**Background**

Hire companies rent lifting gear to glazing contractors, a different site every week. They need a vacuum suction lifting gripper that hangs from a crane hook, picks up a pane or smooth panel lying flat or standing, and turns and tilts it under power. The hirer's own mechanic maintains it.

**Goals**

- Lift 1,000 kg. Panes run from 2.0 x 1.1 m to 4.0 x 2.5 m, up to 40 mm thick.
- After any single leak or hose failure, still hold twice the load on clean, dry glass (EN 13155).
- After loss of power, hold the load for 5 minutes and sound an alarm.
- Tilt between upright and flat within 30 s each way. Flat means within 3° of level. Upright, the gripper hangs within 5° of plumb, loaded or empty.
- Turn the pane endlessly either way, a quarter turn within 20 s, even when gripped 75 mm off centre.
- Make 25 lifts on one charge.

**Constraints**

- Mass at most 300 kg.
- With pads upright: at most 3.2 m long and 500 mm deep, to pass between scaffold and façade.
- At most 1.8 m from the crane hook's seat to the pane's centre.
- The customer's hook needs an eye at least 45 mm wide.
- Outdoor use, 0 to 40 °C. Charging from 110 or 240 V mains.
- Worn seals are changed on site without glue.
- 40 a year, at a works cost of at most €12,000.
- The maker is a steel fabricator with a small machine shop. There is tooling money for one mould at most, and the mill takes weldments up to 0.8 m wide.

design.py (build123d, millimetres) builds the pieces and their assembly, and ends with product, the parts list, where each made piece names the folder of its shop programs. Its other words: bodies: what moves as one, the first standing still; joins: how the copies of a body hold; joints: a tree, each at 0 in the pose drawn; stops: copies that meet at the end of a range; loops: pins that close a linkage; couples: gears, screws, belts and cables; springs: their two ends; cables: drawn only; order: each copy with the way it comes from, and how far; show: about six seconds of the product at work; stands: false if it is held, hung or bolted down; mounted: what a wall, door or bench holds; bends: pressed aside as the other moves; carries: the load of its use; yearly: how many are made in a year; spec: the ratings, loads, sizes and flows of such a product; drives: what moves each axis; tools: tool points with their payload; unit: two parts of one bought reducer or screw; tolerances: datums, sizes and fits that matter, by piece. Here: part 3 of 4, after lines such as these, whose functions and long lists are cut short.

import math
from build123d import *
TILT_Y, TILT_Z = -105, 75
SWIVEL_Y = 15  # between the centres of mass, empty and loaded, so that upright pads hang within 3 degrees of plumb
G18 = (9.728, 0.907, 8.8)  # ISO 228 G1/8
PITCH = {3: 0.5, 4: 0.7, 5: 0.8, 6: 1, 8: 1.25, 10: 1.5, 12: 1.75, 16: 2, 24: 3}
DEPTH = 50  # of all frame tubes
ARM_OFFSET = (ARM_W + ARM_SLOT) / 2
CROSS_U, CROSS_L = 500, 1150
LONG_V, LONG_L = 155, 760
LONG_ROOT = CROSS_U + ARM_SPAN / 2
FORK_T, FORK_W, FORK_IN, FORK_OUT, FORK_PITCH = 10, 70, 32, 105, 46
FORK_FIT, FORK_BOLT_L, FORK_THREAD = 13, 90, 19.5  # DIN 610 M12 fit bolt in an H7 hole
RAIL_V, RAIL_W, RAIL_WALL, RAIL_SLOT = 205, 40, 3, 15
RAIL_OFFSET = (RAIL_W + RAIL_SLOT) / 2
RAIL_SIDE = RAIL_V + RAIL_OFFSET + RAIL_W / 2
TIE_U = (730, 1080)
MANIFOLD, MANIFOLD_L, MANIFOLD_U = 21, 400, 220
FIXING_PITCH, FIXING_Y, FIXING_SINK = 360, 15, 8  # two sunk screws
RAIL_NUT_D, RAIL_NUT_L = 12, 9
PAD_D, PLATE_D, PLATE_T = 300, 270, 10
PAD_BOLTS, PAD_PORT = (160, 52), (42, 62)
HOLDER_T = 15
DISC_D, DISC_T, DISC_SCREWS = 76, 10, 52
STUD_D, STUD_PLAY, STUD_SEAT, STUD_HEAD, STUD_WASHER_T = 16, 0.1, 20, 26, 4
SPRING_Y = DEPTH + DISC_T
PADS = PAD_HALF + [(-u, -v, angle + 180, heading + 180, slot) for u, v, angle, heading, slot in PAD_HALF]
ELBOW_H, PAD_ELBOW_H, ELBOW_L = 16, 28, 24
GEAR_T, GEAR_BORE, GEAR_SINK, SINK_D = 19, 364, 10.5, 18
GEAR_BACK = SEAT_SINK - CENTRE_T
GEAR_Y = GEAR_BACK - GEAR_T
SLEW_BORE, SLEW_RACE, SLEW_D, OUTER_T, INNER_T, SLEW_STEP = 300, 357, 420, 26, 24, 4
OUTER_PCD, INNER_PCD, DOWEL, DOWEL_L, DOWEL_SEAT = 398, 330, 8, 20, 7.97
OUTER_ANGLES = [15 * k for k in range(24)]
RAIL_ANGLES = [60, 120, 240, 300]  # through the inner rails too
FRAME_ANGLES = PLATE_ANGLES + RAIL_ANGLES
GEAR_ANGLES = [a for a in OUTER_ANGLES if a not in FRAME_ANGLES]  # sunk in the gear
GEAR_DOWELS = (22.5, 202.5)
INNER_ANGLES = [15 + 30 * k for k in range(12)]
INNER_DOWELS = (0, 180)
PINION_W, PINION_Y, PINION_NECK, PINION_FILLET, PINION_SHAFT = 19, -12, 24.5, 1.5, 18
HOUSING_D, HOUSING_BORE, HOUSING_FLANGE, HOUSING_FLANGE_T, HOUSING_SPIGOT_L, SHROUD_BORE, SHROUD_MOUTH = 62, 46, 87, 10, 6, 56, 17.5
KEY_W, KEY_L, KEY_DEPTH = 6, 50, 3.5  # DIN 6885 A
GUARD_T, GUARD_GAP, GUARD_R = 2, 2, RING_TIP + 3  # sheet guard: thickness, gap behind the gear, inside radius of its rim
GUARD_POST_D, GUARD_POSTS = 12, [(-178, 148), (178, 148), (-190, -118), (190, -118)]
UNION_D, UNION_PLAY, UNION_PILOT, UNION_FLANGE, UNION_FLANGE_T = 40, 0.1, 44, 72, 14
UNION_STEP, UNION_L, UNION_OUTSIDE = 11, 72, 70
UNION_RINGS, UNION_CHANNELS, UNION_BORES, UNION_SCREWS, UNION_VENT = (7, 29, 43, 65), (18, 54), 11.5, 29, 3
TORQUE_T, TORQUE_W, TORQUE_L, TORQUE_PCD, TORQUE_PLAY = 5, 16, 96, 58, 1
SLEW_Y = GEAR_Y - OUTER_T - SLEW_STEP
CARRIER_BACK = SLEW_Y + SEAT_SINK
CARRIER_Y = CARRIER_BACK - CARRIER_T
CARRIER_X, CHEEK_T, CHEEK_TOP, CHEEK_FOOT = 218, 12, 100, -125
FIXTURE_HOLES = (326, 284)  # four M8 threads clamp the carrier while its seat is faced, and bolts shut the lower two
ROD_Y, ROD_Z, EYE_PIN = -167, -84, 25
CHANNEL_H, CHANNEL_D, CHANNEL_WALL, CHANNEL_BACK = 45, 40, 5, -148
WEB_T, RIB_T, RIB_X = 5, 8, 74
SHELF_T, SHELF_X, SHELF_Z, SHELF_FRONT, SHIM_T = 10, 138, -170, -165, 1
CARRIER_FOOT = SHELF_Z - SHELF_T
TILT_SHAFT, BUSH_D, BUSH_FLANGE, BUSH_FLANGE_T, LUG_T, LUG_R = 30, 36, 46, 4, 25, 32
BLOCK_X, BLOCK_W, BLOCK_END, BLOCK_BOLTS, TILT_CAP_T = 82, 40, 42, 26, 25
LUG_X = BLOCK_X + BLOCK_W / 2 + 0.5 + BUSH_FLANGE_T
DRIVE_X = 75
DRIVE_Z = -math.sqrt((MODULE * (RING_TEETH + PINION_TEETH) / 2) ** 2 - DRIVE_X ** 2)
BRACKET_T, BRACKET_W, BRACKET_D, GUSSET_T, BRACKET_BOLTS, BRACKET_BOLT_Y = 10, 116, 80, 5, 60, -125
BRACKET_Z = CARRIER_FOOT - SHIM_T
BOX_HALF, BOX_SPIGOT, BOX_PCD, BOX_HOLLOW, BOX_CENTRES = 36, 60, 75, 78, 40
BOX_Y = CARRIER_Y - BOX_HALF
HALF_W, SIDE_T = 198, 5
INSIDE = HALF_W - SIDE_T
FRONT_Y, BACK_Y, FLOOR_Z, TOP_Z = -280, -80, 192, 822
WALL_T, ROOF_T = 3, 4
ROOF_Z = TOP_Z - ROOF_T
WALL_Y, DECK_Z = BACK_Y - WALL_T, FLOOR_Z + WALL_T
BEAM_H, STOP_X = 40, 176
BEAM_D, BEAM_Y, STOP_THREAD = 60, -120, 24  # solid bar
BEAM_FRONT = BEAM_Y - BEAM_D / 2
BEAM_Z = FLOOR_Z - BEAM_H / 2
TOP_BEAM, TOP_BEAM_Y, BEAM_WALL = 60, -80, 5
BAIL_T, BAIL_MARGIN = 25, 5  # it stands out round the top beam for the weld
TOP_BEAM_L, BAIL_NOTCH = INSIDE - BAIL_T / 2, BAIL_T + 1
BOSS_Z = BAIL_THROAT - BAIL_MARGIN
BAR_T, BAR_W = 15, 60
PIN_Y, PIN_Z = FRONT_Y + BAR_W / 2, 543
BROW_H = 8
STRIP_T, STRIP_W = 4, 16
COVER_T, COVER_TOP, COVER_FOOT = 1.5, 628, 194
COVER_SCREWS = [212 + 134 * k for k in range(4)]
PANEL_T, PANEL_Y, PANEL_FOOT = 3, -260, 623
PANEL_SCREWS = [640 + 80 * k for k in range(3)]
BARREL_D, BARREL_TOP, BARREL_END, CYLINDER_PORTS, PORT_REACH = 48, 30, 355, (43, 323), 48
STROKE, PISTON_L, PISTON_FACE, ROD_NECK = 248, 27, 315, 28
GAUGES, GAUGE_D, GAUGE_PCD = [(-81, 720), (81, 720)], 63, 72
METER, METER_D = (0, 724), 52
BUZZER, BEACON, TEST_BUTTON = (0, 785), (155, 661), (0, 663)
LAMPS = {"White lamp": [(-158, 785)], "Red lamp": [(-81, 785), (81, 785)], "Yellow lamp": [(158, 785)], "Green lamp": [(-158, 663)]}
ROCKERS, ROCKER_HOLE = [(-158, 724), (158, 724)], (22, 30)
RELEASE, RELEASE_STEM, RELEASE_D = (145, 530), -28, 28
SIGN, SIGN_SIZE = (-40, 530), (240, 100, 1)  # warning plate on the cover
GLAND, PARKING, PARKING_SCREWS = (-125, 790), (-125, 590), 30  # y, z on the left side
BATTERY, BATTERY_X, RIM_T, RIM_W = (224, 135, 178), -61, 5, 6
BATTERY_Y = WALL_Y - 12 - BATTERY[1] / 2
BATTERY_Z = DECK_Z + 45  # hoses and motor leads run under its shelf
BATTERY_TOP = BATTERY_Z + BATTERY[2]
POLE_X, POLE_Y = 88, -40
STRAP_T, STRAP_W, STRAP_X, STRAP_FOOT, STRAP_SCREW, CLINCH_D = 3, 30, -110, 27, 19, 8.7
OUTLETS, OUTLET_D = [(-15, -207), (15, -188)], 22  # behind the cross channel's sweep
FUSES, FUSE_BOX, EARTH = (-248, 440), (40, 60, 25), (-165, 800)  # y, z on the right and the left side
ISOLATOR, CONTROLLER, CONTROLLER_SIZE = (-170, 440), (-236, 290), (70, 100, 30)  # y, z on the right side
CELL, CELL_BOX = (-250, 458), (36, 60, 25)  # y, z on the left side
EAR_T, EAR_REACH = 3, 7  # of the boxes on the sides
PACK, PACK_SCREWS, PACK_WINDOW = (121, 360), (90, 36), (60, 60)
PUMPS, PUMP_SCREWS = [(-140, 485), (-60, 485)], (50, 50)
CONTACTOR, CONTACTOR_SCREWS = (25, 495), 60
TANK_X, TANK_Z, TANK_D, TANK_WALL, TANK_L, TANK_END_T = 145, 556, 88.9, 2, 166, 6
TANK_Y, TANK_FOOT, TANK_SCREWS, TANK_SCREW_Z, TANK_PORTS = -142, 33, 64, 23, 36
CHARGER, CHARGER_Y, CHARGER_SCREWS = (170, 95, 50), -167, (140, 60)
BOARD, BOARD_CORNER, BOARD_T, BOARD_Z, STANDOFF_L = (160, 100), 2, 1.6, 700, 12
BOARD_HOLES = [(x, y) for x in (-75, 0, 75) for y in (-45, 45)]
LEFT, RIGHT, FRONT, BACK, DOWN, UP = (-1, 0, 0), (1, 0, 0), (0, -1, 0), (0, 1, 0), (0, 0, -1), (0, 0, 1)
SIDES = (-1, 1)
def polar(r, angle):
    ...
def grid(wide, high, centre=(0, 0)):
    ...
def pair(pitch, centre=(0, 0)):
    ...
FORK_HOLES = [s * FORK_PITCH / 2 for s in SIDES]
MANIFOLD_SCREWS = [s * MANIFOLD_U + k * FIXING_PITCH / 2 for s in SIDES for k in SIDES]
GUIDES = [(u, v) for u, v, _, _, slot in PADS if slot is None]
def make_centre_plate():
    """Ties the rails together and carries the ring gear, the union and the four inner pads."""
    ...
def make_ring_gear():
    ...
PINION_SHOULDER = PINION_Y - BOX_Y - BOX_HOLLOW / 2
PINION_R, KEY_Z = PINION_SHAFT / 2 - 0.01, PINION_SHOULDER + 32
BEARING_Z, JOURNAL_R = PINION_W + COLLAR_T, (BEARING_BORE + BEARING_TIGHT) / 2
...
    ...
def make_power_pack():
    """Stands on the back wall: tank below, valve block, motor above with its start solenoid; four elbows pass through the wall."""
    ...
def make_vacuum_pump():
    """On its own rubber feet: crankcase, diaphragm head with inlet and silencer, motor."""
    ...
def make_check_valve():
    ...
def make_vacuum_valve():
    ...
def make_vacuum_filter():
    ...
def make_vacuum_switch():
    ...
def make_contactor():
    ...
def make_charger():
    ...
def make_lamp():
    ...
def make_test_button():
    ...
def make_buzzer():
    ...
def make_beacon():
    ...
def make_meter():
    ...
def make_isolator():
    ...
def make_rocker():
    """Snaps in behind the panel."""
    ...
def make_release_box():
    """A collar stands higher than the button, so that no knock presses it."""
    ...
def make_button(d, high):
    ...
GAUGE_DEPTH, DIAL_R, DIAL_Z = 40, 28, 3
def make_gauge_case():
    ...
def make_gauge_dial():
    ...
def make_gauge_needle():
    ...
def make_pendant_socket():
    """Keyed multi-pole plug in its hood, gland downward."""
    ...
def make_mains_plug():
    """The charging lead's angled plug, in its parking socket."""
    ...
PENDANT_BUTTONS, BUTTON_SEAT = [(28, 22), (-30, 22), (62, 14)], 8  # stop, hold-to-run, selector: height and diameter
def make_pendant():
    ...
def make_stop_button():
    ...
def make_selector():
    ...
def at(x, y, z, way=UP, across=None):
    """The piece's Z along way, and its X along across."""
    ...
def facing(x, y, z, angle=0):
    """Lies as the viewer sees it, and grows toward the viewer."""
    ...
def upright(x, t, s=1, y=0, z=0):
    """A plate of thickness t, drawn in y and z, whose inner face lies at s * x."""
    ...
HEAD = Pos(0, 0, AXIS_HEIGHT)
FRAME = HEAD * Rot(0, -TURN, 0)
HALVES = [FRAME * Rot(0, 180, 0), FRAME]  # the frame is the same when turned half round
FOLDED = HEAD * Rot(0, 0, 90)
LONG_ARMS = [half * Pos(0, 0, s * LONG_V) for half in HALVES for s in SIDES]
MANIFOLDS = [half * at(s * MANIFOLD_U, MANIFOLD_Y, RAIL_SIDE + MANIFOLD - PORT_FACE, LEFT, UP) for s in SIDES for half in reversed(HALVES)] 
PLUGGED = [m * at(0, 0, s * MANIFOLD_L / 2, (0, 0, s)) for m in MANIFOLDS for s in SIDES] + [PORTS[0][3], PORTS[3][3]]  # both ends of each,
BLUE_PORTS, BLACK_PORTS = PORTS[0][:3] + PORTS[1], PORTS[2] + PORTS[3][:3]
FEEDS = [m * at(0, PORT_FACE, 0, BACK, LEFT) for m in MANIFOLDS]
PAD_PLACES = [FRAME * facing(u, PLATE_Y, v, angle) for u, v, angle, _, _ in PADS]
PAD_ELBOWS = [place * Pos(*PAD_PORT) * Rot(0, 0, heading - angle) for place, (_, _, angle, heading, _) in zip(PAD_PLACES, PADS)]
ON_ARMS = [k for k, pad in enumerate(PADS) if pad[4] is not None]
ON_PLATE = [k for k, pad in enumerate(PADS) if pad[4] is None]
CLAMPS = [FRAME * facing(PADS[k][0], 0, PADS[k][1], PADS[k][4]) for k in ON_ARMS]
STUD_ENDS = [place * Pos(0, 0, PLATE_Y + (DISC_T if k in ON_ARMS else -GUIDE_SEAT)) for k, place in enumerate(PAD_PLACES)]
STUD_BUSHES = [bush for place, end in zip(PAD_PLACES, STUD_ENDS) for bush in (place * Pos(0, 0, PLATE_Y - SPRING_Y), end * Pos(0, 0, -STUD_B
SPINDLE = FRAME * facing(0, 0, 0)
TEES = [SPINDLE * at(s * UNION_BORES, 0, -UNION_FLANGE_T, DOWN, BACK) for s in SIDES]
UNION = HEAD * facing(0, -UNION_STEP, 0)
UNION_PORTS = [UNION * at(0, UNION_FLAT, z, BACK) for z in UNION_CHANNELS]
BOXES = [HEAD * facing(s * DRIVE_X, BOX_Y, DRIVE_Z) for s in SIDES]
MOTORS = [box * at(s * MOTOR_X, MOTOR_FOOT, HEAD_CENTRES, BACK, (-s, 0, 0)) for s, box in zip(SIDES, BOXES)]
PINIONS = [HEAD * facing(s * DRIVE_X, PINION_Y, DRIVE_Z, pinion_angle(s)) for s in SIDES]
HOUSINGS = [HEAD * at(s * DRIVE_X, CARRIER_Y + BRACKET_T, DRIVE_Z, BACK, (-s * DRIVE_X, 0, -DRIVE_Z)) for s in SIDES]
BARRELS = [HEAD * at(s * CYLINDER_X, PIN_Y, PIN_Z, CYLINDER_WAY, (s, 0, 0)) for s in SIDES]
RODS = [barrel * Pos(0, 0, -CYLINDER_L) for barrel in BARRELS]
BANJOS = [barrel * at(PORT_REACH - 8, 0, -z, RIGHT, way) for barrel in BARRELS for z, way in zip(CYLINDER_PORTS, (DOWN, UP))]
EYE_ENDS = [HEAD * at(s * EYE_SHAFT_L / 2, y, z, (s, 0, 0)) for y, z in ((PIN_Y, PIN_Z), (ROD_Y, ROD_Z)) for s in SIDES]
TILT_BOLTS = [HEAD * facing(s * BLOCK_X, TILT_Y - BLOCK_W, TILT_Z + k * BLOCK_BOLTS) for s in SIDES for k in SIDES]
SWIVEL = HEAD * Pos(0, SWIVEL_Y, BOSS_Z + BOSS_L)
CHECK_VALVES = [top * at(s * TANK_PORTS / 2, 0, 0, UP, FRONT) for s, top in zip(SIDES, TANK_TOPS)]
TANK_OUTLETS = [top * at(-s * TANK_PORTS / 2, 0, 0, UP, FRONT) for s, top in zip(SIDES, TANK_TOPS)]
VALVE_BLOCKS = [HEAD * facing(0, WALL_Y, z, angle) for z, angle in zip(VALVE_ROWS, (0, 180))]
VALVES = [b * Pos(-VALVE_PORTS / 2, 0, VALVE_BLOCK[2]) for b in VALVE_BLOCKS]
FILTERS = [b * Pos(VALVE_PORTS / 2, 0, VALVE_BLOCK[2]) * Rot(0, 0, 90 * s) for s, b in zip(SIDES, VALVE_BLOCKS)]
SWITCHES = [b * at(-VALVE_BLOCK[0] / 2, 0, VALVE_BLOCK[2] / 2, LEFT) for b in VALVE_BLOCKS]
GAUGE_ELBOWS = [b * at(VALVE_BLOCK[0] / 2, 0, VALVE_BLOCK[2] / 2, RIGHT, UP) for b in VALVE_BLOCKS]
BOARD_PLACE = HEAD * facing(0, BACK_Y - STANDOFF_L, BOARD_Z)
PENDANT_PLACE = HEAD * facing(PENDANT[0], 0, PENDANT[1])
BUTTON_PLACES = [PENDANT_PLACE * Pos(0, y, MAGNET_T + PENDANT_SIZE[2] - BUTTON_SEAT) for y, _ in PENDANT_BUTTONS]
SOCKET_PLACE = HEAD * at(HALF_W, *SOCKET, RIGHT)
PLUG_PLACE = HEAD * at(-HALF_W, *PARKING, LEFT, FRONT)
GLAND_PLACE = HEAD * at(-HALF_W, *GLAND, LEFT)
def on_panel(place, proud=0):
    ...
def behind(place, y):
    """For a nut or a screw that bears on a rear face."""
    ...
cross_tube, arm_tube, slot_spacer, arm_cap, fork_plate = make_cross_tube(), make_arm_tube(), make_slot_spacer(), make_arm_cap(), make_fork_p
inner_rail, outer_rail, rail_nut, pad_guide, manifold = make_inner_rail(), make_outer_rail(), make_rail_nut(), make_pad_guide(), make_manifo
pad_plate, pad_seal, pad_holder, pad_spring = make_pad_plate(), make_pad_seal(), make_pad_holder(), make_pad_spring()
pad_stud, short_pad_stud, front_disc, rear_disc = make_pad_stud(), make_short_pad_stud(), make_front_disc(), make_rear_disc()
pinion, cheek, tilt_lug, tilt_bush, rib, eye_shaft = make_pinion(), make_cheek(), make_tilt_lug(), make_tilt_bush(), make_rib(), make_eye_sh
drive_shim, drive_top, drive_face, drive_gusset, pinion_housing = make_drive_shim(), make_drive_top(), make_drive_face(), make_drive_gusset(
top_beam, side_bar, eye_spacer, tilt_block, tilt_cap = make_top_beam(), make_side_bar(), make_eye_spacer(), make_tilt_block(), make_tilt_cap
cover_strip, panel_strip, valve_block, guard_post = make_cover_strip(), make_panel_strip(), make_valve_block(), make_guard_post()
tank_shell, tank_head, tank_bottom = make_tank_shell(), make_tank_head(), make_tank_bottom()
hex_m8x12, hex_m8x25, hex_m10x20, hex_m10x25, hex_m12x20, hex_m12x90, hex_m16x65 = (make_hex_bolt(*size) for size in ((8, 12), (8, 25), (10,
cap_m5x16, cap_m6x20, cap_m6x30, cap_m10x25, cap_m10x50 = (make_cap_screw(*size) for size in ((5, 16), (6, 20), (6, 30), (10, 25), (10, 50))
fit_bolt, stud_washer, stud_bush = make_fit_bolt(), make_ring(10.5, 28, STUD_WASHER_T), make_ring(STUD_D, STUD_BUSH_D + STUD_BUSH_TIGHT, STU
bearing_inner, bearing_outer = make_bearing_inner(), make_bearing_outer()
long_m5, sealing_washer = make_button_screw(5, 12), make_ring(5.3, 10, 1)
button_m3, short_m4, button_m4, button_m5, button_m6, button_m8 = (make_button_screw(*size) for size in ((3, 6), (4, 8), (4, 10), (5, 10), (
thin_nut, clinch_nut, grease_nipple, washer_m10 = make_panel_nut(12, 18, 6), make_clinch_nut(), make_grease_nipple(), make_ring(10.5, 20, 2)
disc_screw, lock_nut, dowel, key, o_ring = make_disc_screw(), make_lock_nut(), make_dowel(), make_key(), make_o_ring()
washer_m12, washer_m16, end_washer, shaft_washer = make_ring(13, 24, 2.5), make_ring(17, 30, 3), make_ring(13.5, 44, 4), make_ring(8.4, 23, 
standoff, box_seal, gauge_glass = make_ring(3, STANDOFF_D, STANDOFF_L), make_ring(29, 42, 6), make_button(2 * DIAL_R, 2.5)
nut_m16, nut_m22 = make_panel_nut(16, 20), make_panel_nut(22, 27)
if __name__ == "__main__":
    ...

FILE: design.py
    elbow, pad_elbow, tank_elbow, gauge_elbow, tee, straight = make_elbow(), make_elbow(high=PAD_ELBOW_H), make_elbow(8), make_elbow(6), make_elbow(both=True), make_straight_fitting()
    coupling, sleeve, blanking_plug, cable_tie, grommet = make_coupling(), make_coupling_sleeve(), make_blanking_plug(), make_cable_tie(), make_grommet(OUTLET_D, WALL_T)
    worm_wheel, worm_shaft, stator, rotor = make_worm_wheel(), make_worm_shaft(), make_motor_stator(), make_motor_rotor()
    barrel, piston_rod, rod_eye, banjo = make_cylinder_barrel(), make_piston_rod(), make_rod_eye(), make_banjo()
    pump, check_valve, valve, vacuum_filter, vacuum_switch = make_vacuum_pump(), make_check_valve(), make_vacuum_valve(), make_vacuum_filter(), make_vacuum_switch()
    lamp, rocker, gauge_case, gauge_dial, gauge_needle = make_lamp(), make_rocker(), make_gauge_case(), make_gauge_dial(), make_gauge_needle()
    panel_back = PANEL_Y + PANEL_T

    assembly = Compound(children=[
        SWIVEL * make_lifting_ring(),  # Lifting ring-1
        SWIVEL * make_swivel_base(),  # Swivel base-1
        HEAD * upright(INSIDE, SIDE_T, -1) * make_left_side(),  # Left side-1
        HEAD * upright(INSIDE, SIDE_T) * make_right_side(),  # Right side-1
        *[HEAD * upright(HALF_W, BAR_T, s, PIN_Y, PIN_Z) * side_bar for s in SIDES],  # Side bar
        HEAD * at(0, BEAM_Y, BEAM_Z, RIGHT) * make_lower_beam(),  # Lower beam-1
        *[HEAD * at(s * (INSIDE - TOP_BEAM_L / 2), TOP_BEAM_Y, ROOF_Z - TOP_BEAM / 2, RIGHT) * top_beam for s in SIDES],  # Top beam
        HEAD * at(-BAIL_T / 2, 0, 0, RIGHT) * make_lifting_bail(),  # Lifting bail-1
        HEAD * Pos(0, SWIVEL_Y, BOSS_Z) * make_ring_boss(),  # Ring boss-1
        FOLDED * make_back_wall(),  # Back wall-1
        HEAD * Pos(0, 0, ROOF_Z) * make_roof(),  # Roof-1
        HEAD * at(0, FRONT_Y + BROW_D / 2, ROOF_Z - BROW_H / 2, RIGHT) * make_brow(),  # Brow-1
        *[HEAD * facing(s * SCREW_X, FRONT_Y + STRIP_T, DECK_Z) * cover_strip for s in SIDES],  # Cover strip
        *[HEAD * facing(s * SCREW_X, panel_back + STRIP_T, PANEL_FOOT) * panel_strip for s in SIDES],  # Panel strip
        FOLDED * Pos(0, -BATTERY_X, 0) * make_battery_shelf(),  # Battery shelf-1
        HEAD * Pos(BATTERY_X, BATTERY_Y, BATTERY_Z) * make_battery_rim(),  # Battery rim-1
        *[HEAD * at(s * BLOCK_X, TILT_Y, TILT_Z, RIGHT) * tilt_block for s in SIDES],  # Tilt block
        *[HEAD * at(s * BLOCK_X, TILT_Y, TILT_Z, RIGHT) * tilt_cap for s in SIDES],  # Tilt cap
        HEAD * at(0, TILT_Y, TILT_Z, RIGHT) * make_tilt_shaft(),  # Tilt shaft-1
        *[HEAD * facing(s * BLOCK_X, TILT_Y + TILT_CAP_T, TILT_Z) * dowel for s in SIDES],  # Cap dowel
        *[HEAD * at(s * TILT_SHAFT_L / 2, TILT_Y, TILT_Z, (s, 0, 0)) * grease_nipple for s in SIDES],  # Grease nipple
        *[place * washer_m16 for place in TILT_BOLTS],  # Tilt washer
        *[place * Pos(0, 0, 3) * hex_m16x65 for place in TILT_BOLTS],  # Tilt bolt
        *[HEAD * facing(s * STOP_X, BEAM_FRONT, BEAM_Z) * washer_m12 for s in SIDES],  # Stop washer
        *[HEAD * facing(s * STOP_X, BEAM_FRONT - 2.5, BEAM_Z) * thin_nut for s in SIDES],  # Stop nut
        *[HEAD * facing(s * STOP_X, CARRIER_Y - 90, BEAM_Z) * hex_m12x90 for s in SIDES],  # Stop bolt
        *[HEAD * at(0, y, z, RIGHT) * eye_shaft for y, z in ((PIN_Y, PIN_Z), (ROD_Y, ROD_Z))],  # Eye shaft
        *[HEAD * upright(HALF_W + BAR_T, EYE_SPACER_T, s, PIN_Y, PIN_Z) * eye_spacer for s in SIDES],  # Eye spacer
        *[place * end_washer for place in EYE_ENDS],  # Eye washer
        *[place * Pos(0, 0, 4) * hex_m12x20 for place in EYE_ENDS],  # Eye bolt
        *[place * barrel for place in BARRELS],  # Cylinder barrel
        *[place * banjo for place in BANJOS],  # Oil elbow
        *[place * piston_rod for place in RODS],  # Piston rod
        *[place * rod_eye for place in RODS],  # Rod eye

        HEAD * facing(PACK[0], WALL_Y, PACK[1]) * make_power_pack(),  # Power pack-1
        *[behind(hole, BACK_Y) * button_m8 for hole in grid(*PACK_SCREWS, PACK)],  # Pack screw, thread lock
        *[HEAD * facing(x, WALL_Y, z) * pump for x, z in PUMPS],  # Vacuum pump
        *[HEAD * Pos(s * TANK_X, TANK_Y, TANK_Z) * tank_shell for s in SIDES],  # Tank shell
        *[HEAD * at(s * TANK_X, TANK_Y, TANK_Z + TANK_L, UP, BACK) * tank_head for s in SIDES],  # Tank head
        *[HEAD * at(s * TANK_X, TANK_Y, TANK_Z, DOWN, BACK) * tank_bottom for s in SIDES],  # Tank bottom
        *[place * check_valve for place in CHECK_VALVES],  # Check valve
        *[place * tank_elbow for place in TANK_OUTLETS],  # Tank elbow
        *[place * valve_block for place in VALVE_BLOCKS],  # Valve block
        *[place * valve for place in VALVES],  # Vacuum valve
        *[place * vacuum_filter for place in FILTERS],  # Vacuum filter
        *[place * vacuum_switch for place in SWITCHES],  # Vacuum switch
        *[place * gauge_elbow for place in GAUGE_ELBOWS],  # Gauge elbow
        *[behind(hole, BACK_Y) * button_m5 for hole in PUMP_HOLES + TANK_HOLES + VALVE_HOLES],  # Wall screw, thread lock
        *[HEAD * facing(x, BACK_Y, BOARD_Z + z) * standoff for x, z in BOARD_HOLES],  # Standoff
        BOARD_PLACE * make_relay_board(),  # Relay board-1
        *[BOARD_PLACE * Pos(x, y, BOARD_T) * button_m3 for x, y in BOARD_HOLES],  # Board screw
        HEAD * at(0, CHARGER_Y, ROOF_Z, DOWN) * make_charger(),  # Charger-1
        *[HEAD * Pos(x, y, TOP_Z) * sealing_washer for x, y in grid(*CHARGER_SCREWS, (0, CHARGER_Y))],  # Charger washer
        *[HEAD * Pos(x, y, TOP_Z + 1) * long_m5 for x, y in grid(*CHARGER_SCREWS, (0, CHARGER_Y))],  # Charger screw
        HEAD * facing(CONTACTOR[0], WALL_Y, CONTACTOR[1]) * make_contactor(),  # Contactor-1
        *[behind(hole, BACK_Y) * button_m5 for hole in pair(CONTACTOR_SCREWS, CONTACTOR)],  # Contactor screw
        HEAD * at(INSIDE, *CONTROLLER, LEFT, FRONT) * make_motor_controller(),  # Motor controller-1
        *[HEAD * at(INSIDE - EAR_T, y, z, LEFT) * short_m4 for y, z in CONTROLLER_HOLES],  # Controller screw
        HEAD * at(-INSIDE, *CELL, RIGHT) * make_alarm_reserve(),  # Alarm reserve-1
        *[HEAD * at(EAR_T - INSIDE, y, z, RIGHT) * short_m4 for y, z in CELL_HOLES],  # Reserve screw
        HEAD * at(HALF_W, *ISOLATOR, RIGHT) * make_isolator(),  # Isolator-1
        HEAD * at(INSIDE, *ISOLATOR, LEFT) * make_panel_nut(32, 38),  # Isolator nut-1
        HEAD * Pos(BATTERY_X, BATTERY_Y, BATTERY_Z) * make_battery(),  # Battery-1
        HEAD * Pos(BATTERY_X, BATTERY_Y, BATTERY_Z + BATTERY[2] / 2) * make_pull_strap(),  # Pull strap-1
        HEAD * Pos(BATTERY_X + POLE_X, BATTERY_Y + POLE_Y, BATTERY_TOP + 5) * make_main_fuse(),  # Main fuse-1
        HEAD * at(INSIDE, *FUSES, LEFT, FRONT) * make_fuse_box(),  # Fuse box-1
        *[HEAD * at(INSIDE - EAR_T, y, z, LEFT) * short_m4 for y, z in FUSE_HOLES],  # Fuse box screw
        HEAD * at(-INSIDE, *EARTH, RIGHT) * make_ring(5.3, 10, 1),  # Earth lug-1
        HEAD * at(1 - INSIDE, *EARTH, RIGHT) * make_button_screw(5, 6),  # Earth screw-1
        FOLDED * Pos(0, -STRAP_X, 0) * make_battery_strap(),  # Battery strap-1
        *[place * clinch_nut for place in (behind(STRAP_WALL_HOLE, BACK_Y), behind(STRAP_SHELF_HOLE, STRAP_Y + WALL_T))],  # Strap nut
        HEAD * facing(STRAP_X, WALL_Y - STRAP_T, STRAP_WALL_HOLE[1]) * button_m6,  # Strap screw, thread lock-1
        HEAD * facing(STRAP_X, STRAP_Y - STRAP_T, STRAP_SHELF_HOLE[1]) * button_m6,  # Strap screw, thread lock-2
        *[HEAD * Pos(x, y, FLOOR_Z) * grommet for x, y in OUTLETS],  # Grommet
        GLAND_PLACE * make_gland(),  # Mains gland-1
        PLUG_PLACE * make_mains_plug(),  # Mains plug-1
        *[HEAD * at(-INSIDE, y, z, RIGHT) * button_m4 for y, z in pair(PARKING_SCREWS, PARKING)],  # Parking screw
        SOCKET_PLACE * make_pendant_socket(),  # Pendant socket-1
        *[HEAD * at(HALF_W + 4, y, z, RIGHT) * button_m4 for y, z in SOCKET_HOLES],  # Socket screw

        HEAD * facing(0, panel_back, 0) * make_panel(),  # Panel-1
        *[on_panel((s * SCREW_X, z)) * short_m4 for s in SIDES for z in PANEL_SCREWS],  # Panel screw
        *[on_panel(place) * gauge_case for place in GAUGES],  # Gauge case
        *[on_panel(place, DIAL_Z) * gauge_dial for place in GAUGES],  # Gauge dial
        *[on_panel(place, DIAL_Z + 1) * Rot(0, 0, -45) * gauge_needle for place in GAUGES],  # Gauge needle
        *[on_panel(place, DIAL_Z + 4) * gauge_glass for place in GAUGES],  # Gauge glass
        *[on_panel(place, 1.2) * Pos(x, y) * button_m3 for place in GAUGES for x, y in GAUGE_HOLES],  # Gauge screw
        on_panel(METER) * make_meter(),  # Battery meter-1
        behind(METER, panel_back) * make_panel_nut(METER_D, METER_D + 8),  # Meter nut-1
        on_panel(BUZZER) * make_buzzer(),  # Buzzer-1
        on_panel(BEACON) * make_beacon(),  # Beacon-1
        *[behind(place, panel_back) * nut_m22 for place in (BUZZER, BEACON)],  # Large panel nut
        *[on_panel(place) * lamp for place in LAMPS["White lamp"]],  # White lamp
        *[on_panel(place) * lamp for place in LAMPS["Red lamp"]],  # Red lamp
        *[on_panel(place) * lamp for place in LAMPS["Yellow lamp"]],  # Yellow lamp
        *[on_panel(place) * lamp for place in LAMPS["Green lamp"]],  # Green lamp
        on_panel(TEST_BUTTON) * make_test_button(),  # Test button-1
        *[behind(place, panel_back) * nut_m16 for place in LAMP_PLACES + [TEST_BUTTON]],  # Small panel nut
        on_panel(ROCKERS[0]) * rocker,  # Power switch-1
        on_panel(ROCKERS[1]) * rocker,  # Suction switch-1
        on_panel((0, COVER_TOP - COVER_T / 2)) * make_cover_seal(),  # Cover seal-1
        FOLDED * make_cover(),  # Cover-1
        *[HEAD * facing(s * SCREW_X, FRONT_Y - COVER_T, z) * short_m4 for s in SIDES for z in COVER_SCREWS],  # Cover screw
        HEAD * facing(RELEASE[0], FRONT_Y - COVER_T, RELEASE[1]) * make_release_box(),  # Release switch-1
        HEAD * facing(RELEASE[0], FRONT_Y - COVER_T - 1, RELEASE[1]) * make_button(RELEASE_D, 7),  # Release button-1
        behind(RELEASE_HOLE, FRONT_Y) * nut_m16,  # Release nut-1
        HEAD * facing(SIGN[0], FRONT_Y - COVER_T, SIGN[1]) * make_warning_plate(),  # Warning plate-1
        PENDANT_PLACE * make_pendant(),  # Pendant-1
        BUTTON_PLACES[0] * make_stop_button(),  # Stop button-1
        BUTTON_PLACES[1] * make_button(22, BUTTON_SEAT + 8),  # Motion button-1
        BUTTON_PLACES[2] * make_selector(),  # Motion selector-1

        HEAD * facing(0, CARRIER_BACK, 0) * make_carrier_plate(),  # Carrier plate-1
        HEAD * facing(0, CARRIER_Y, 0) * make_carrier_ring(),  # Carrier ring-1
        *[HEAD * facing(x, CARRIER_Y, z) * hex_m8x12 for x, z in grid(*FIXTURE_HOLES) if z < 0],  # Carrier bolt
        *[HEAD * upright(CARRIER_X - CHEEK_T, CHEEK_T, s) * cheek for s in SIDES],  # Cheek
        *[HEAD * upright(LUG_X, LUG_T, s, TILT_Y, TILT_Z) * tilt_lug for s in SIDES],  # Tilt lug
        *[HEAD * at(s * LUG_X, TILT_Y, TILT_Z, (s, 0, 0)) * tilt_bush for s in SIDES],  # Tilt bush
        HEAD * at(0, CHANNEL_BACK, ROD_Z, RIGHT, UP) * make_cross_channel(),  # Cross channel-1
        HEAD * Pos(0, 0, ROD_Z - WEB_T / 2) * make_web(),  # Web-1
        *[HEAD * Pos(s * LEAD_HOLE[0], LEAD_HOLE[1], ROD_Z - WEB_T / 2) * make_grommet(LEAD_HOLE_D, WEB_T) for s in SIDES],  # Lead grommet
        *[HEAD * upright(RIB_X - RIB_T / 2, RIB_T, s) * rib for s in SIDES],  # Rib
        HEAD * Pos(0, 0, CARRIER_FOOT) * make_shelf(),  # Shelf-1
        HEAD * facing(0, SLEW_Y + INNER_T, 0) * make_slewing_inner_ring(),  # Slewing inner ring-1
        *[behind(polar(INNER_PCD / 2, a), SLEW_Y + INNER_T - INNER_SINK) * cap_m10x25 for a in INNER_ANGLES],  # Inner ring screw
        *[behind(polar(INNER_PCD / 2, a), SLEW_Y - 12) * dowel for a in INNER_DOWELS],  # Carrier dowel
        UNION * make_union_housing(),  # Union housing-1
        *[place * straight for place in UNION_PORTS],  # Union fitting
        UNION * Pos(0, 0, UNION_L) * make_torque_arm(),  # Torque arm-1
        *[UNION * Pos(x, y, UNION_L + TORQUE_T) * cap_m5x16 for x, y in TORQUE_HOLES],  # Torque screw
        *[HEAD * Pos(s * DRIVE_X, CARRIER_Y, BRACKET_Z) * drive_shim for s in SIDES],  # Drive shim
        *[HEAD * Pos(s * DRIVE_X, CARRIER_Y, BRACKET_Z - BRACKET_T) * drive_top for s in SIDES],  # Drive top
        *[HEAD * facing(s * DRIVE_X, CARRIER_Y + BRACKET_T, DRIVE_Z) * drive_face for s in SIDES],  # Drive face
        *[HEAD * Pos(s * DRIVE_X, 0, 0) * upright(BRACKET_W / 2 - GUSSET_T, GUSSET_T, k, CARRIER_Y, BRACKET_Z - BRACKET_T) * drive_gusset for s in SIDES for k in SIDES],  # Drive gusset
        *[place * pinion_housing for place in HOUSINGS],  # Pinion housing
        *[place * Pos(0, 0, BEARING_Z) * bearing_outer for place in PINIONS],  # Pinion bearing outer
        *[HEAD * Pos(x, y, BRACKET_Z - BRACKET_T) * dowel for x, y in SHELF_DOWELS],  # Bracket dowel
        *[HEAD * Pos(x, BRACKET_BOLT_Y, SHELF_Z) * washer_m10 for x in BRACKET_XS],  # Bracket washer
        *[HEAD * Pos(x, BRACKET_BOLT_Y, SHELF_Z + 2) * hex_m10x25 for x in BRACKET_XS],  # Bracket bolt
        HEAD * facing(0, GUARD_Y, 0) * make_guard_ring(),  # Guard ring-1
        HEAD * facing(0, PINION_Y, 0) * make_guard_rim(),  # Guard rim-1
        HEAD * facing(0, PINION_Y, 0) * make_short_guard_rim(),  # Short guard rim-1
        *[HEAD * facing(x, GUARD_Y - GUARD_T, z) * guard_post for x, z in GUARD_POSTS],  # Guard post
        *[HEAD * facing(x, CARRIER_Y, z) * cap_m6x30 for x, z in GUARD_POSTS],  # Guard screw
        BOXES[0] * make_left_worm_box(),  # Left worm box-1
        BOXES[1] * make_right_worm_box(),  # Right worm box-1
        *[box * Pos(0, 0, BOX_HALF - 4.5) * box_seal for box in BOXES],  # Worm box seal
        *[box * at(x, y, -BOX_HALF - BRACKET_T - HOUSING_FLANGE_T, DOWN) * cap_m6x30 for box in BOXES for x, y in BOX_SCREWS],  # Worm box screw
        *[place * stator for place in MOTORS],  # Motor stator
        *[place * rotor for place in MOTORS],  # Motor rotor
        *[box * at(0, -BOX_CENTRES, 0, (s, 0, 0)) * worm_shaft for s, box in zip(SIDES, BOXES)],  # Worm shaft
        *[place * Pos(0, 0, PINION_Y - BOX_Y) * worm_wheel for place in PINIONS],  # Worm wheel
        *[place * pinion for place in PINIONS],  # Pinion
        *[place * Pos(0, 0, BEARING_Z) * bearing_inner for place in PINIONS],  # Pinion bearing inner
        *[place * at(PINION_SHAFT / 2 - KEY_DEPTH, 0, KEY_Z, RIGHT, UP) * key for place in PINIONS],  # Pinion key
        *[place * Pos(0, 0, PINION_SHOULDER + BOX_HOLLOW) * shaft_washer for place in PINIONS],  # Pinion washer
        *[place * Pos(0, 0, PINION_SHOULDER + BOX_HOLLOW + 4) * button_m8 for place in PINIONS],  # Pinion screw, thread lock

        FRAME * facing(0, GEAR_Y, 0) * make_slewing_outer_ring(),  # Slewing outer ring-1
        FRAME * facing(0, GEAR_BACK, 0) * make_ring_gear(),  # Ring gear-1
        *[SPINDLE * at(*polar(OUTER_PCD / 2, a), GEAR_SINK - GEAR_BACK, DOWN) * cap_m10x25 for a in GEAR_ANGLES],  # Gear screw

        SPINDLE * make_centre_plate(),  # Centre plate-1
        *[SPINDLE * at(*polar(OUTER_PCD / 2, a), -RAIL_WALL if a in RAIL_ANGLES else 0, DOWN) * cap_m10x50 for a in FRAME_ANGLES],  # Outer ring screw
        *[SPINDLE * Pos(*polar(OUTER_PCD / 2, a)) * dowel for a in GEAR_DOWELS],  # Gear dowel
        SPINDLE * make_union_spindle(),  # Union spindle-1
        *[SPINDLE * at(0, s * UNION_SCREWS, -UNION_FLANGE_T, DOWN) * cap_m6x20 for s in SIDES],  # Spindle screw
        *[SPINDLE * Pos(0, 0, UNION_STEP + z) * o_ring for z in UNION_RINGS],  # Union O-ring
        SPINDLE * Pos(0, 0, SPINDLE_END) * end_washer,  # Union washer-1
        SPINDLE * Pos(0, 0, SPINDLE_END + 4) * hex_m12x20,  # Union bolt-1
        *[place * tee for place in TEES],  # Union tee
        *[half * at(0, DEPTH / 2, RAIL_V - RAIL_OFFSET, LEFT, UP) * inner_rail for half in HALVES],  # Inner rail
        *[half * at(0, DEPTH / 2, RAIL_V + RAIL_OFFSET, LEFT, UP) * outer_rail for half in HALVES],  # Outer rail
        *[half * Pos(CROSS_U + s * ARM_OFFSET, DEPTH / 2, 0) * cross_tube for half in HALVES for s in SIDES],  # Cross tube
        *[half * at(CROSS_U, DEPTH / 2, s * LONG_V, (0, 0, s)) * slot_spacer for half in HALVES for s in SIDES],  # Slot spacer
        *[half * at(CROSS_U, DEPTH / 2, s * CROSS_L / 2, (0, 0, s)) * arm_cap for half in HALVES for s in SIDES],  # Arm cap
        *[arm * at(LONG_ROOT + LONG_L, DEPTH / 2, 0, RIGHT, UP) * arm_cap for arm in LONG_ARMS],  # Arm cap
        *[FRAME * facing(u, SPRING_Y, v) * pad_guide for u, v in GUIDES],  # Pad guide
        *[arm * at(LONG_ROOT + LONG_L / 2, DEPTH / 2, s * ARM_OFFSET, RIGHT, UP) * arm_tube for arm in LONG_ARMS for s in SIDES],  # Arm tube
        *[arm * facing(CROSS_U, y, 0) * fork_plate for arm in LONG_ARMS for y in (0, DEPTH + FORK_T)],  # Fork plate
        *[arm * facing(CROSS_U, -FORK_T, v) * fit_bolt for arm in LONG_ARMS for v in FORK_HOLES],  # Fork bolt
        *[arm * at(CROSS_U, DEPTH + FORK_T, v, BACK) * washer_m12 for arm in LONG_ARMS for v in FORK_HOLES],  # Fork washer
        *[arm * at(CROSS_U, DEPTH + FORK_T + 2.5, v, BACK) * lock_nut for arm in LONG_ARMS for v in FORK_HOLES],  # Fork nut
        *[half * at(u, DEPTH / 2, s * (LONG_V + ARM_OFFSET), (-s, 0, 0), (0, 0, s)) * cable_tie for half in HALVES for s in SIDES for u in TIE_U],  # Cable tie
        *[place * manifold for place in MANIFOLDS[:2]],  # Blue manifold
        *[place * manifold for place in MANIFOLDS[2:]],  # Black manifold
        *[half * Pos(u, FIXING_Y, RAIL_SIDE - RAIL_NUT_L) * rail_nut for half in HALVES for u in MANIFOLD_SCREWS],  # Rail nut
        *[half * Pos(u, FIXING_Y, RAIL_SIDE + MANIFOLD - FIXING_SINK) * cap_m6x20 for half in HALVES for u in MANIFOLD_SCREWS],  # Manifold screw
        *[place * elbow for place in FEEDS],  # Feed elbow
        *[place * coupling for place in BLUE_PORTS + BLACK_PORTS],  # Coupling
        *[place * sleeve for place in BLUE_PORTS],  # Blue coupling sleeve
        *[place * sleeve for place in BLACK_PORTS],  # Black coupling sleeve
        *[place * blanking_plug for place in PLUGGED],  # Blanking plug
        *[place * front_disc for place in CLAMPS],  # Front disc
        *[place * Pos(0, 0, -SPRING_Y) * rear_disc for place in CLAMPS],  # Rear disc
        *[place * Pos(x, y, DISC_T) * disc_screw for place in CLAMPS for x, y in pair(DISC_SCREWS)],  # Disc screw
        *[place * stud_bush for place in STUD_BUSHES],  # Stud bush

        *[place * Pos(0, 0, -PLATE_T) * pad_seal for place in PAD_PLACES],  # Suction cup
        *[place * Pos(0, 0, -PLATE_T) * pad_plate for place in PAD_PLACES],  # Pad plate
        *[place * pad_holder for place in PAD_PLACES],  # Pad holder
        *[place * Pos(x, y, HOLDER_T) * hex_m8x25 for place in PAD_PLACES for x, y in grid(*PAD_BOLTS)],  # Pad bolt
        *[PAD_PLACES[k] * pad_stud for k in ON_ARMS],  # Pad stud
        *[PAD_PLACES[k] * short_pad_stud for k in ON_PLATE],  # Short pad stud
        *[place * Pos(0, 0, HOLDER_T) * pad_spring for place in PAD_PLACES],  # Pad spring
        *[place * stud_washer for place in STUD_ENDS],  # Stud washer
        *[place * Pos(0, 0, STUD_WASHER_T) * hex_m10x20 for place in STUD_ENDS],  # Stud bolt
        *[place * pad_elbow for place in PAD_ELBOWS],  # Pad elbow
    ])


# ================================================================ product
YELLOW, GREEN, NAVY, ZINC, BLACK_METAL, ALLOY = "#eec400 paint", "#4d6b2f paint", "#16286b paint", "zinc steel", "black paint", "aluminium"
S235, S355, ALU, STAINLESS, CRMO = "mild steel S235", "structural steel S355", "aluminium 6061-T6", "stainless steel 304", "alloy steel 42CrMo4"
FINE_16, FINE_22 = (16, 1.5), (22, 1.5)


def each(name, last, first=1):
    return [f"{name}-{k}" for k in range(first, last + 1)]


def nth(k, *names):
    return [f"{name}-{k}" for name in names]


def point(place, *local):
    return [round(v, 3) for v in (place * Pos(*local)).position] if local else [round(v, 3) for v in place.position]


def way(place, direction=UP):
    return [round(v, 6) for v in (place * Pos(*direction)).position - place.position]


def made(folder, material=S355, finish=YELLOW, **more):
    return {"folder": folder, "material": material, "finish": finish, **more}


def unit(name, finish, material, grams, *threads, **more):
    return {"bought": name, "finish": finish, "material": material, "grams": grams, **({"threads": list(threads)} if threads else {}), **more}


def thread(male, size, start, direction, length):
    d, pitch = size[:2] if isinstance(size, tuple) else (size, PITCH[size])
    return {"male": male, "d": d, "pitch": pitch, "from": list(start), "to": list(Vector(start) + Vector(direction) * length)}


def stem(size, length, start=(0, 0, 0)):
    return thread(True, size, start, DOWN, length)


def nut(name, size):
    return unit(name, "black plastic", "PA6-GF30", 4, thread(False, size, (0, 0, 0), UP, 5))


def put(copies, direction, travel):
    return {"put": [copies] if isinstance(copies, str) else copies, "from": list(direction), "travel": travel}


def group(name, *steps):
    return {"group": name, "steps": list(steps)}


def first(*copies):
    return {"put": list(copies)}


def welds(one, *others):
    """MAG fillets."""
    return [[one, other, "weld"] for other in others]


NIPPLE = stem(G18, 6)
SWIVEL_NAME = "ball-bearing swivel lifting ring M24, WLL 3 t"
SLEW_NAME = "four-point ball slewing ring bearing 300 x 420 x 30, sealed"
BEARING_NAME = "deep groove ball bearing 6205-2RS, 25 x 52 x 15"
DRIVE_NAME = "double worm gearbox size 40, 300:1, 70 N m, self-locking, with brushless motor 12 V 150 W 4000 rpm, 0.36 N m"
CYLINDER_NAME = f"double-acting hydraulic cylinder, bore 40, rod 20, stroke {STROKE}, 200 bar, with bushed eyes and hose-burst valves"
COUPLING_NAME = "self-sealing quick coupling G1/8 with plug for 10 mm hose"
GAUGE_NAME = "vacuum gauge 63 mm, 0 to -1 bar, front flange"
PENDANT_NAME = "pendant station with emergency stop button, hold-to-run button and selector, on a rubber-coated holding magnet 66 mm, 250 N"
RELEASE_NAME = "release push button 12 V with guard collar, on a flat plate"
LAMP_NAME = "LED pilot lamp 16 mm 12 V 0.2 W"

# Bolts are class 8.8, cap screws 12.9. Those that go into metal without a lock nut get medium thread lock,
# but for the earth screw and the disc screws, which are slackened to set a pad. On the pad bolts it also seals the threads against the vacuum.
# 42CrMo4 is bought quenched and tempered. Fits, threads and the faces that bolts clamp are masked when a piece is coated.
PIECES = {
    **{name: made(name.lower().replace(" ", "_")) for name in (
        "Left side", "Right side", "Side bar", "Lower beam", "Top beam", "Roof", "Brow", "Cover strip", "Panel strip", "Battery rim", "Tilt block", "Tilt cap",
        "Carrier plate", "Carrier ring", "Cheek", "Tilt lug", "Cross channel", "Web", "Rib", "Shelf", "Drive top", "Drive face", "Drive gusset", "Eye spacer",
        "Centre plate", "Inner rail", "Outer rail", "Rail nut", "Cross tube", "Slot spacer", "Arm cap", "Pad guide", "Arm tube", "Fork plate")},
    **{name: made(name.lower().replace(" ", "_"), S235) for name in ("Back wall", "Tank shell", "Tank head", "Tank bottom", "Battery shelf", "Guard ring", "Guard rim", "Short guard rim", "Guard post")},
    "Lifting bail": made("lifting_bail", S355, GREEN), "Ring boss": made("ring_boss", S355, GREEN), "Torque arm": made("torque_arm", S355, BLACK_METAL), "Pinion housing": made("pinion_housing", ALU, ALLOY),
    "Tilt shaft": made("tilt_shaft", CRMO), "Eye shaft": made("eye_shaft", CRMO), "Ring gear": made("ring_gear", CRMO), "Pinion": made("pinion", CRMO, "blackened steel"),
    "Tilt bush": made("tilt_bush", "phosphor bronze", "bronze"), "Drive shim": made("drive_shim", STAINLESS, "stainless steel"),
    "Panel": made("panel", STAINLESS, "stainless steel"), "Cover": made("cover", STAINLESS, "stainless steel"),
    "Battery strap": made("battery_strap", S235, ZINC), "Valve block": made("valve_block", ALU, ALLOY), "Relay board": made("relay_board", "FR4", "green plastic"),
    "Union spindle": made("union_spindle", "stainless steel 303", "stainless steel"), "Union housing": made("union_housing", ALU, "black anodised aluminium"),
    "Blue manifold": made("manifold", ALU, NAVY), "Black manifold": made("manifold", ALU, BLACK_METAL),
    "Front disc": made("front_disc", S355, ZINC), "Rear disc": made("rear_disc", S355, ZINC),
    "Suction cup": made("suction_cup", "rubber EPDM", "black rubber"), "Pad plate": made("pad_plate", ALU, BLACK_METAL), "Pad holder": made("pad_holder", ALU, BLACK_METAL),
    "Pad stud": made("pad_stud", CRMO, ZINC), "Short pad stud": made("short_pad_stud", CRMO, ZINC), "Pad spring": made("pad_spring", STAINLESS, "stainless steel"),

    **{name: {"bought": size, "finish": ZINC} for size, names in {
        "ISO4017 M8x12": ["Carrier bolt"], "ISO4017 M8x25": ["Pad bolt"], "ISO4017 M10x20": ["Stud bolt"], "ISO4017 M10x25": ["Bracket bolt"], "ISO4017 M12x20": ["Eye bolt", "Union bolt"],
        "ISO4017 M12x90": ["Stop bolt"], "ISO4017 M16x65": ["Tilt bolt"], "ISO4762 M5x16": ["Torque screw"], "ISO4762 M6x20": ["Spindle screw", "Manifold screw"], "ISO4762 M6x30": ["Worm box screw", "Guard screw"],
        "ISO4762 M10x25": ["Inner ring screw", "Gear screw"], "ISO4762 M10x50": ["Outer ring screw"], "ISO7380 M3x6": ["Board screw", "Gauge screw"],
        "ISO7380 M4x8": ["Panel screw", "Cover screw", "Fuse box screw", "Controller screw", "Reserve screw"], "ISO7380 M4x10": ["Socket screw", "Parking screw"], "ISO7380 M5x6": ["Earth screw"],
        "ISO7380 M5x10": ["Wall screw, thread lock", "Contactor screw"], "ISO7380 M5x12": ["Charger screw"], "ISO7380 M6x10": ["Strap screw, thread lock"],
        "ISO7380 M8x16": ["Pack screw, thread lock", "Pinion screw, thread lock"], "ISO10642 M8x70": ["Disc screw"], "ISO7040 M12": ["Fork nut"], "ISO4035 M12": ["Stop nut"], "CLINCH M6": ["Strap nut"],
        "ISO7089 M10": ["Bracket washer"], "ISO7089 M12": ["Stop washer", "Fork washer"], "ISO7089 M16": ["Tilt washer"],
        "ISO2338 8x20": ["Carrier dowel", "Gear dowel", "Cap dowel", "Bracket dowel"], "STANDOFF M3x12": ["Standoff"]}.items() for name in names},
    "Union O-ring": {"bought": "ORING 35.5x2.5"}, "Charger washer": {"bought": "NYLON M5"},
    "Pinion bearing inner": unit(BEARING_NAME, "steel", "steel", 65), "Pinion bearing outer": unit(BEARING_NAME, "steel", "steel", 65),
    "Grease nipple": unit("flush grease nipple DIN 3405 A M6", ZINC, "steel", 2, stem(6, 5)),
    "Earth lug": unit("toothed ring lug M5", "nickel", "brass", 0.5),
    **{name: unit("large washer ISO 7094 M12", ZINC, "steel", 43) for name in ("Eye washer", "Union washer")},
    "Pinion washer": unit("hardened washer DIN 6340 M8", ZINC, "steel", 11),
    "Pinion key": unit("parallel key DIN 6885 A 6x6x50", "steel", "steel", 14),
    "Fork bolt": unit("hexagon fit bolt DIN 610 M12x90", ZINC, "steel", 107, stem(12, FORK_THREAD, (0, 0, FORK_THREAD - FORK_BOLT_L))),
    "Stud washer": unit("hardened washer DIN 6340 M10", ZINC, "steel", 16), "Stud bush": unit("PTFE-lined wrapped bush ISO 3547, 16 x 18 x 10", "bronze", "bronze", 4),
    "Cover seal": unit("self-adhesive closed-cell EPDM foam strip 6 x 3", "black rubber", "foam", 1),
    "Warning plate": unit("self-adhesive aluminium sign 240 x 100 x 1, printed: wipe pane and cups dry before gripping, set the pane down when rain sets in", YELLOW, "aluminium", 65),
    "Pull strap": unit("webbing strap 25 mm with hand loop", "black plastic", "PP", 25, flexible=True),
    "Cable tie": unit("cable tie 4.8 x 200", "white plastic", "PA6", 1, flexible=True),
    "Grommet": unit("open grommet for a 22 mm hole", "black rubber", "rubber", 2), "Lead grommet": unit("open grommet for a 12 mm hole", "black rubber", "rubber", 1),
    "Mains gland": unit("angled cable gland M16 with strain relief", "black plastic", "PA6", 14, stem(FINE_16, 8)),

    "Lifting ring": unit(SWIVEL_NAME, GREEN, "steel", 1100), "Swivel base": unit(SWIVEL_NAME, GREEN, "steel", 500, stem(24, 36)),
    "Slewing inner ring": unit(SLEW_NAME, YELLOW, "steel", 5300),
    "Slewing outer ring": unit(SLEW_NAME, YELLOW, "steel", 7300, *[thread(False, 10, (*polar(OUTER_PCD / 2, a), 0), UP, OUTER_T) for a in OUTER_ANGLES]),
    **{name: unit(DRIVE_NAME, ALLOY, "aluminium", 1900, *[thread(False, 6, (x, y, -BOX_HALF), UP, 14) for x, y in BOX_SCREWS]) for name in ("Left worm box", "Right worm box")},
    "Worm box seal": unit(DRIVE_NAME, "black rubber", "rubber NBR", 8), "Worm wheel": unit(DRIVE_NAME, "steel", "bronze", 620), "Worm shaft": unit(DRIVE_NAME, "steel", "steel", 460),
    "Motor stator": unit(DRIVE_NAME, "#8d9094 paint", "steel", 720), "Motor rotor": unit(DRIVE_NAME, "copper", "steel", 560),
    "Cylinder barrel": unit(CYLINDER_NAME, YELLOW, "steel", 2100, *[thread(False, G18, (PORT_REACH - 8, 0, -z), LEFT, 9) for z in CYLINDER_PORTS]),
    "Oil elbow": unit("hydraulic banjo hose end G1/8, 250 bar", ZINC, "steel", 60, stem(G18, 7)),
    "Piston rod": unit(CYLINDER_NAME, "chrome", "steel", 980, stem((14, 1.5), 14, (0, 0, ROD_NECK))), "Rod eye": unit(CYLINDER_NAME, YELLOW, "steel", 210, thread(False, (14, 1.5), (0, 0, ROD_NECK), DOWN, 14.5)),
    "Power pack": unit("hydraulic power pack 12 V 800 W, 1.5 l/min, relief 160 bar, with start solenoid, 4/3 valve and load-holding valves", "dark grey paint", "aluminium", 7000,
                       *[thread(False, 8, (x, y, 0), UP, 16) for x, y in grid(*PACK_SCREWS)]),
    "Vacuum pump": unit("diaphragm vacuum pump 12 V 42 W, 30 l/min, on rubber feet", ALLOY, "aluminium", 1200, *[thread(False, 5, (x, y, 0), UP, 9) for x, y in grid(*PUMP_SCREWS)]),
    "Check valve": unit("elbow check valve G1/8 with sealing ring, for 8 mm hose", "nickel", "brass", 45, NIPPLE),
    "Vacuum valve": unit("latching 3/2 solenoid vacuum valve G1/8, 12 V 5 W", "black plastic", "aluminium", 170, NIPPLE),
    "Vacuum filter": unit("vacuum filter G1/8 with elbow for 10 mm hose", "white plastic", "PA6", 60, NIPPLE),
    "Vacuum switch": unit("adjustable vacuum switch G1/8, two set points with a contact each, 12 V 2 A", "brass", "brass", 70, NIPPLE),
    "Pad elbow": unit("long push-in elbow G1/8 with sealing ring, for 10 mm hose", "nickel", "brass", 34, NIPPLE), "Feed elbow": unit("push-in elbow G1/8 with sealing ring, for 10 mm hose", "nickel", "brass", 26, NIPPLE),
    "Tank elbow": unit("push-in elbow G1/8 with sealing ring, for 8 mm hose", "nickel", "brass", 22, NIPPLE), "Gauge elbow": unit("push-in elbow G1/8 with sealing ring, for 6 mm hose", "nickel", "brass", 18, NIPPLE),
    "Union tee": unit("push-in tee G1/8 with sealing ring, for 10 mm hose", "nickel", "brass", 36, NIPPLE), "Union fitting": unit("push-in straight fitting G1/8 with sealing ring, for 10 mm hose", "nickel", "brass", 20, NIPPLE),
    "Blanking plug": unit("blanking plug G1/8 with sealing ring", "nickel", "brass", 10, NIPPLE), "Coupling": unit(COUPLING_NAME, "nickel", "brass", 90, NIPPLE),
    "Blue coupling sleeve": unit(COUPLING_NAME, "#1a3380 plastic", "PA6", 5), "Black coupling sleeve": unit(COUPLING_NAME, "black plastic", "PA6", 5),
    "Battery": unit("sealed lead-acid battery 12 V 55 Ah, low case", "dark grey plastic", "ABS", 15000, *[thread(False, 6, (s * POLE_X, POLE_Y, BATTERY[2] + 5), DOWN, 14) for s in SIDES]),
    "Main fuse": unit("battery terminal fuse block, fuses 100 A, 20 A and 10 A", "red plastic", "PA6-GF30", 90, stem(6, 10)),
    "Fuse box": unit("fuse box with minus bar, fuse 40 A", "black plastic", "PA6-GF30", 90),
    "Motor controller": unit("two-channel brushless motor controller 12 V, 2 x 30 A, with ramps and current limit", ALLOY, "aluminium", 300),
    "Alarm reserve": unit("lithium battery 9 V 1.2 Ah in a box with lid and lead", "black plastic", "ABS", 60),
    "Isolator": unit("battery isolator switch 12 V 150 A", "red plastic", "PA6-GF30", 120, stem((32, 1.5), 20)), "Isolator nut": nut("panel nut M32 x 1.5", (32, 1.5)),
    "Contactor": unit("main contactor 12 V 150 A, coil 7 W", "black plastic", "PA6-GF30", 420, *[thread(False, 5, (x, y, 0), UP, 10) for x, y in pair(CONTACTOR_SCREWS)]),
    "Charger": unit("battery charger 110/240 V to 12 V 7 A, double insulated, fused", "black plastic", "PC-ABS V0", 750, *[thread(False, 5, (x, y, 0), UP, 10) for x, y in grid(*CHARGER_SCREWS)]),
    "Mains plug": unit("angled mains plug in its parking socket", "black plastic", "PA6", 90, *[thread(False, 4, (x, y, 0), UP, 8) for x, y in pair(PARKING_SCREWS)]),
    "Pendant socket": unit("keyed 10-pole connector with hood, 16 A", "grey paint", "aluminium", 210),
    "Pendant": unit(PENDANT_NAME, "black plastic", "PA6", 480), "Stop button": unit(PENDANT_NAME, "red plastic", "PA6", 20),
    "Motion button": unit(PENDANT_NAME, "white plastic", "PA6", 10), "Motion selector": unit(PENDANT_NAME, "chrome", "brass", 9),
    "Gauge case": unit(GAUGE_NAME, "chrome", "stainless steel", 130), "Gauge dial": unit(GAUGE_NAME, "white paint", "aluminium", 6),
    "Gauge needle": unit(GAUGE_NAME, "black paint", "aluminium", 1), "Gauge glass": unit(GAUGE_NAME, "clear", "PC", 7),
    "Battery meter": unit("battery charge meter 52 mm 12 V", "black plastic", "ABS", 70, stem((METER_D, 1.5), 20)), "Meter nut": nut("ring nut M52 x 1.5", (METER_D, 1.5)),
    "Buzzer": unit("panel buzzer 22 mm 12 V 0.3 W", "black plastic", "ABS", 25, stem(FINE_22, 16)),
    "Beacon": unit("amber LED flashing beacon 12 V 2 W", "#d9a400 plastic", "PC", 70, stem(FINE_22, 16)), "Large panel nut": nut("panel nut M22 x 1.5", FINE_22),
    **{name: unit(f"{LAMP_NAME}, {name.split()[0].lower()}", f"{name.split()[0].lower()} plastic", "PC", 8, stem(FINE_16, 14)) for name in LAMPS},
    "Test button": unit("push button 16 mm 12 V 1 A", "chrome", "stainless steel", 14, stem(FINE_16, 14)),
    "Small panel nut": nut("panel nut M16 x 1.5", FINE_16), "Release nut": nut("panel nut M16 x 1.5", FINE_16),
    "Power switch": unit("on-off rocker switch 22 x 30, 12 V 16 A", "#2f6b3a plastic", "PA6", 16), "Suction switch": unit("momentary centre-off rocker switch 22 x 30, 12 V 16 A", "black plastic", "PA6", 16),
    "Release switch": unit(RELEASE_NAME, "#2f6b3a plastic", "PA6", 25, stem(FINE_16, 14, (0, RELEASE_STEM, 0))), "Release button": unit(RELEASE_NAME, "#f0b090 plastic", "PA6", 4),
}

PAD_COUNT = len(PADS)
STUDS = [f"Pad stud-{ON_ARMS.index(k) + 1}" if k in ON_ARMS else f"Short pad stud-{ON_PLATE.index(k) + 1}" for k in range(PAD_COUNT)]
FRONT_SEATS = [f"Front disc-{ON_ARMS.index(k) + 1}" if k in ON_ARMS else f"Pad guide-{ON_PLATE.index(k) + 1}" for k in range(PAD_COUNT)]
REAR_SEATS = [seat.replace("Front", "Rear") for seat in FRONT_SEATS]
PAD_BODIES = [f"pad {k + 1}" for k in range(PAD_COUNT)]
SETTINGS = {0: (1, 5), 1: (4, 6), 2: (1, 1), 4: (1, 2), 7: (5, 7), 8: (8, 8), 9: (3, 3), 11: (3, 4)}  # pads that are set along a slot: their arm's tube and cap
SEAT_BODIES = [f"clamp {k + 1}" if k in SETTINGS else "frame" for k in range(PAD_COUNT)]
HANDS = ("left", "right")
WORM_BOXES = ["Left worm box-1", "Right worm box-1"]
MANIFOLD_NAMES = each("Blue manifold", 2) + each("Black manifold", 2)
SLEEVES = each("Blue coupling sleeve", 7) + each("Black coupling sleeve", 7)
COUPLINGS_ON = [range(0, 3), range(3, 7), range(7, 11), range(11, 14)]
LAMP_COPIES = [copy for name, places in LAMPS.items() for copy in each(name, len(places))]
PENDANT_COPIES = nth(1, "Pendant", "Stop button", "Motion button", "Motion selector")


def disc_screws(k):
    last = 2 * (ON_ARMS.index(k) + 1)
    return each("Disc screw", last, last - 1)


def stud_bushes(k):
    """The rear and the front one."""
    return each("Stud bush", 2 * k + 2, 2 * k + 1)


def seat_copies(k):
    return [f"Pad spring-{k + 1}", *stud_bushes(k)] + ([FRONT_SEATS[k], REAR_SEATS[k], *disc_screws(k)] if k in ON_ARMS else [])


def all_of(**counts):
    return [copy for name, count in counts.items() for copy in each(name.replace("_", " ").replace("O ring", "O-ring"), count)]


BODIES = {
    "ring": ["Lifting ring-1"],
    "hanger": all_of(Swivel_base=1, Left_side=1, Right_side=1, Side_bar=2, Lower_beam=1, Top_beam=2, Lifting_bail=1, Ring_boss=1, Back_wall=1, Roof=1, Brow=1, Cover_strip=2, Panel_strip=2, Battery_rim=1,
                     Tilt_block=2, Tilt_cap=2, Tilt_shaft=1, Cap_dowel=2, Grease_nipple=2, Tilt_washer=4, Tilt_bolt=4, Stop_washer=2, Stop_nut=2, Stop_bolt=2, Eye_shaft=1, Eye_spacer=2, Eye_washer=2, Eye_bolt=2,
                     Power_pack=1, Vacuum_pump=2, Tank_shell=2, Tank_head=2, Tank_bottom=2, Check_valve=2, Tank_elbow=2, Valve_block=2, Vacuum_valve=2, Vacuum_filter=2,
                     Vacuum_switch=2, Gauge_elbow=2, Standoff=6, Relay_board=1, Board_screw=6, Charger=1, Charger_washer=4, Charger_screw=4, Contactor=1, Contactor_screw=2, Isolator=1,
                     Isolator_nut=1, Battery=1, Main_fuse=1, Fuse_box=1, Fuse_box_screw=2, Earth_lug=1, Earth_screw=1, Battery_strap=1, Strap_nut=2,
                     Grommet=2, Mains_gland=1, Mains_plug=1, Parking_screw=2, Pendant_socket=1, Socket_screw=2,
                     Battery_shelf=1, Pull_strap=1, Motor_controller=1, Controller_screw=2, Alarm_reserve=1, Reserve_screw=2, Cover_seal=1,
                     Panel=1, Panel_screw=6, Gauge_case=2, Gauge_dial=2, Gauge_needle=2, Gauge_glass=2, Gauge_screw=6, Battery_meter=1, Meter_nut=1, Buzzer=1, Beacon=1, Large_panel_nut=2,
                     Test_button=1, Small_panel_nut=6, Power_switch=1, Suction_switch=1, Cover=1, Cover_screw=8, Warning_plate=1, Release_switch=1, Release_button=1, Release_nut=1)
              + LAMP_COPIES + each("Pack screw, thread lock", 4) + each("Wall screw, thread lock", 20) + each("Strap screw, thread lock", 2),
    "carrier": all_of(Carrier_plate=1, Carrier_ring=1, Cheek=2, Tilt_lug=2, Tilt_bush=2, Cross_channel=1, Web=1, Lead_grommet=2, Rib=2, Shelf=1, Slewing_inner_ring=1, Inner_ring_screw=12, Carrier_dowel=2, Union_housing=1,
                      Union_fitting=2, Torque_arm=1, Torque_screw=2, Carrier_bolt=2, Drive_shim=2, Drive_top=2, Drive_face=2, Drive_gusset=4, Pinion_housing=2, Pinion_bearing_outer=2,
                      Bracket_dowel=4, Bracket_washer=4, Bracket_bolt=4, Guard_ring=1, Guard_rim=1, Short_guard_rim=1, Guard_post=4, Guard_screw=4, Worm_box_seal=2, Worm_box_screw=8, Motor_stator=2)
               + WORM_BOXES + ["Eye shaft-2", *each("Eye washer", 4, 3), *each("Eye bolt", 4, 3)],
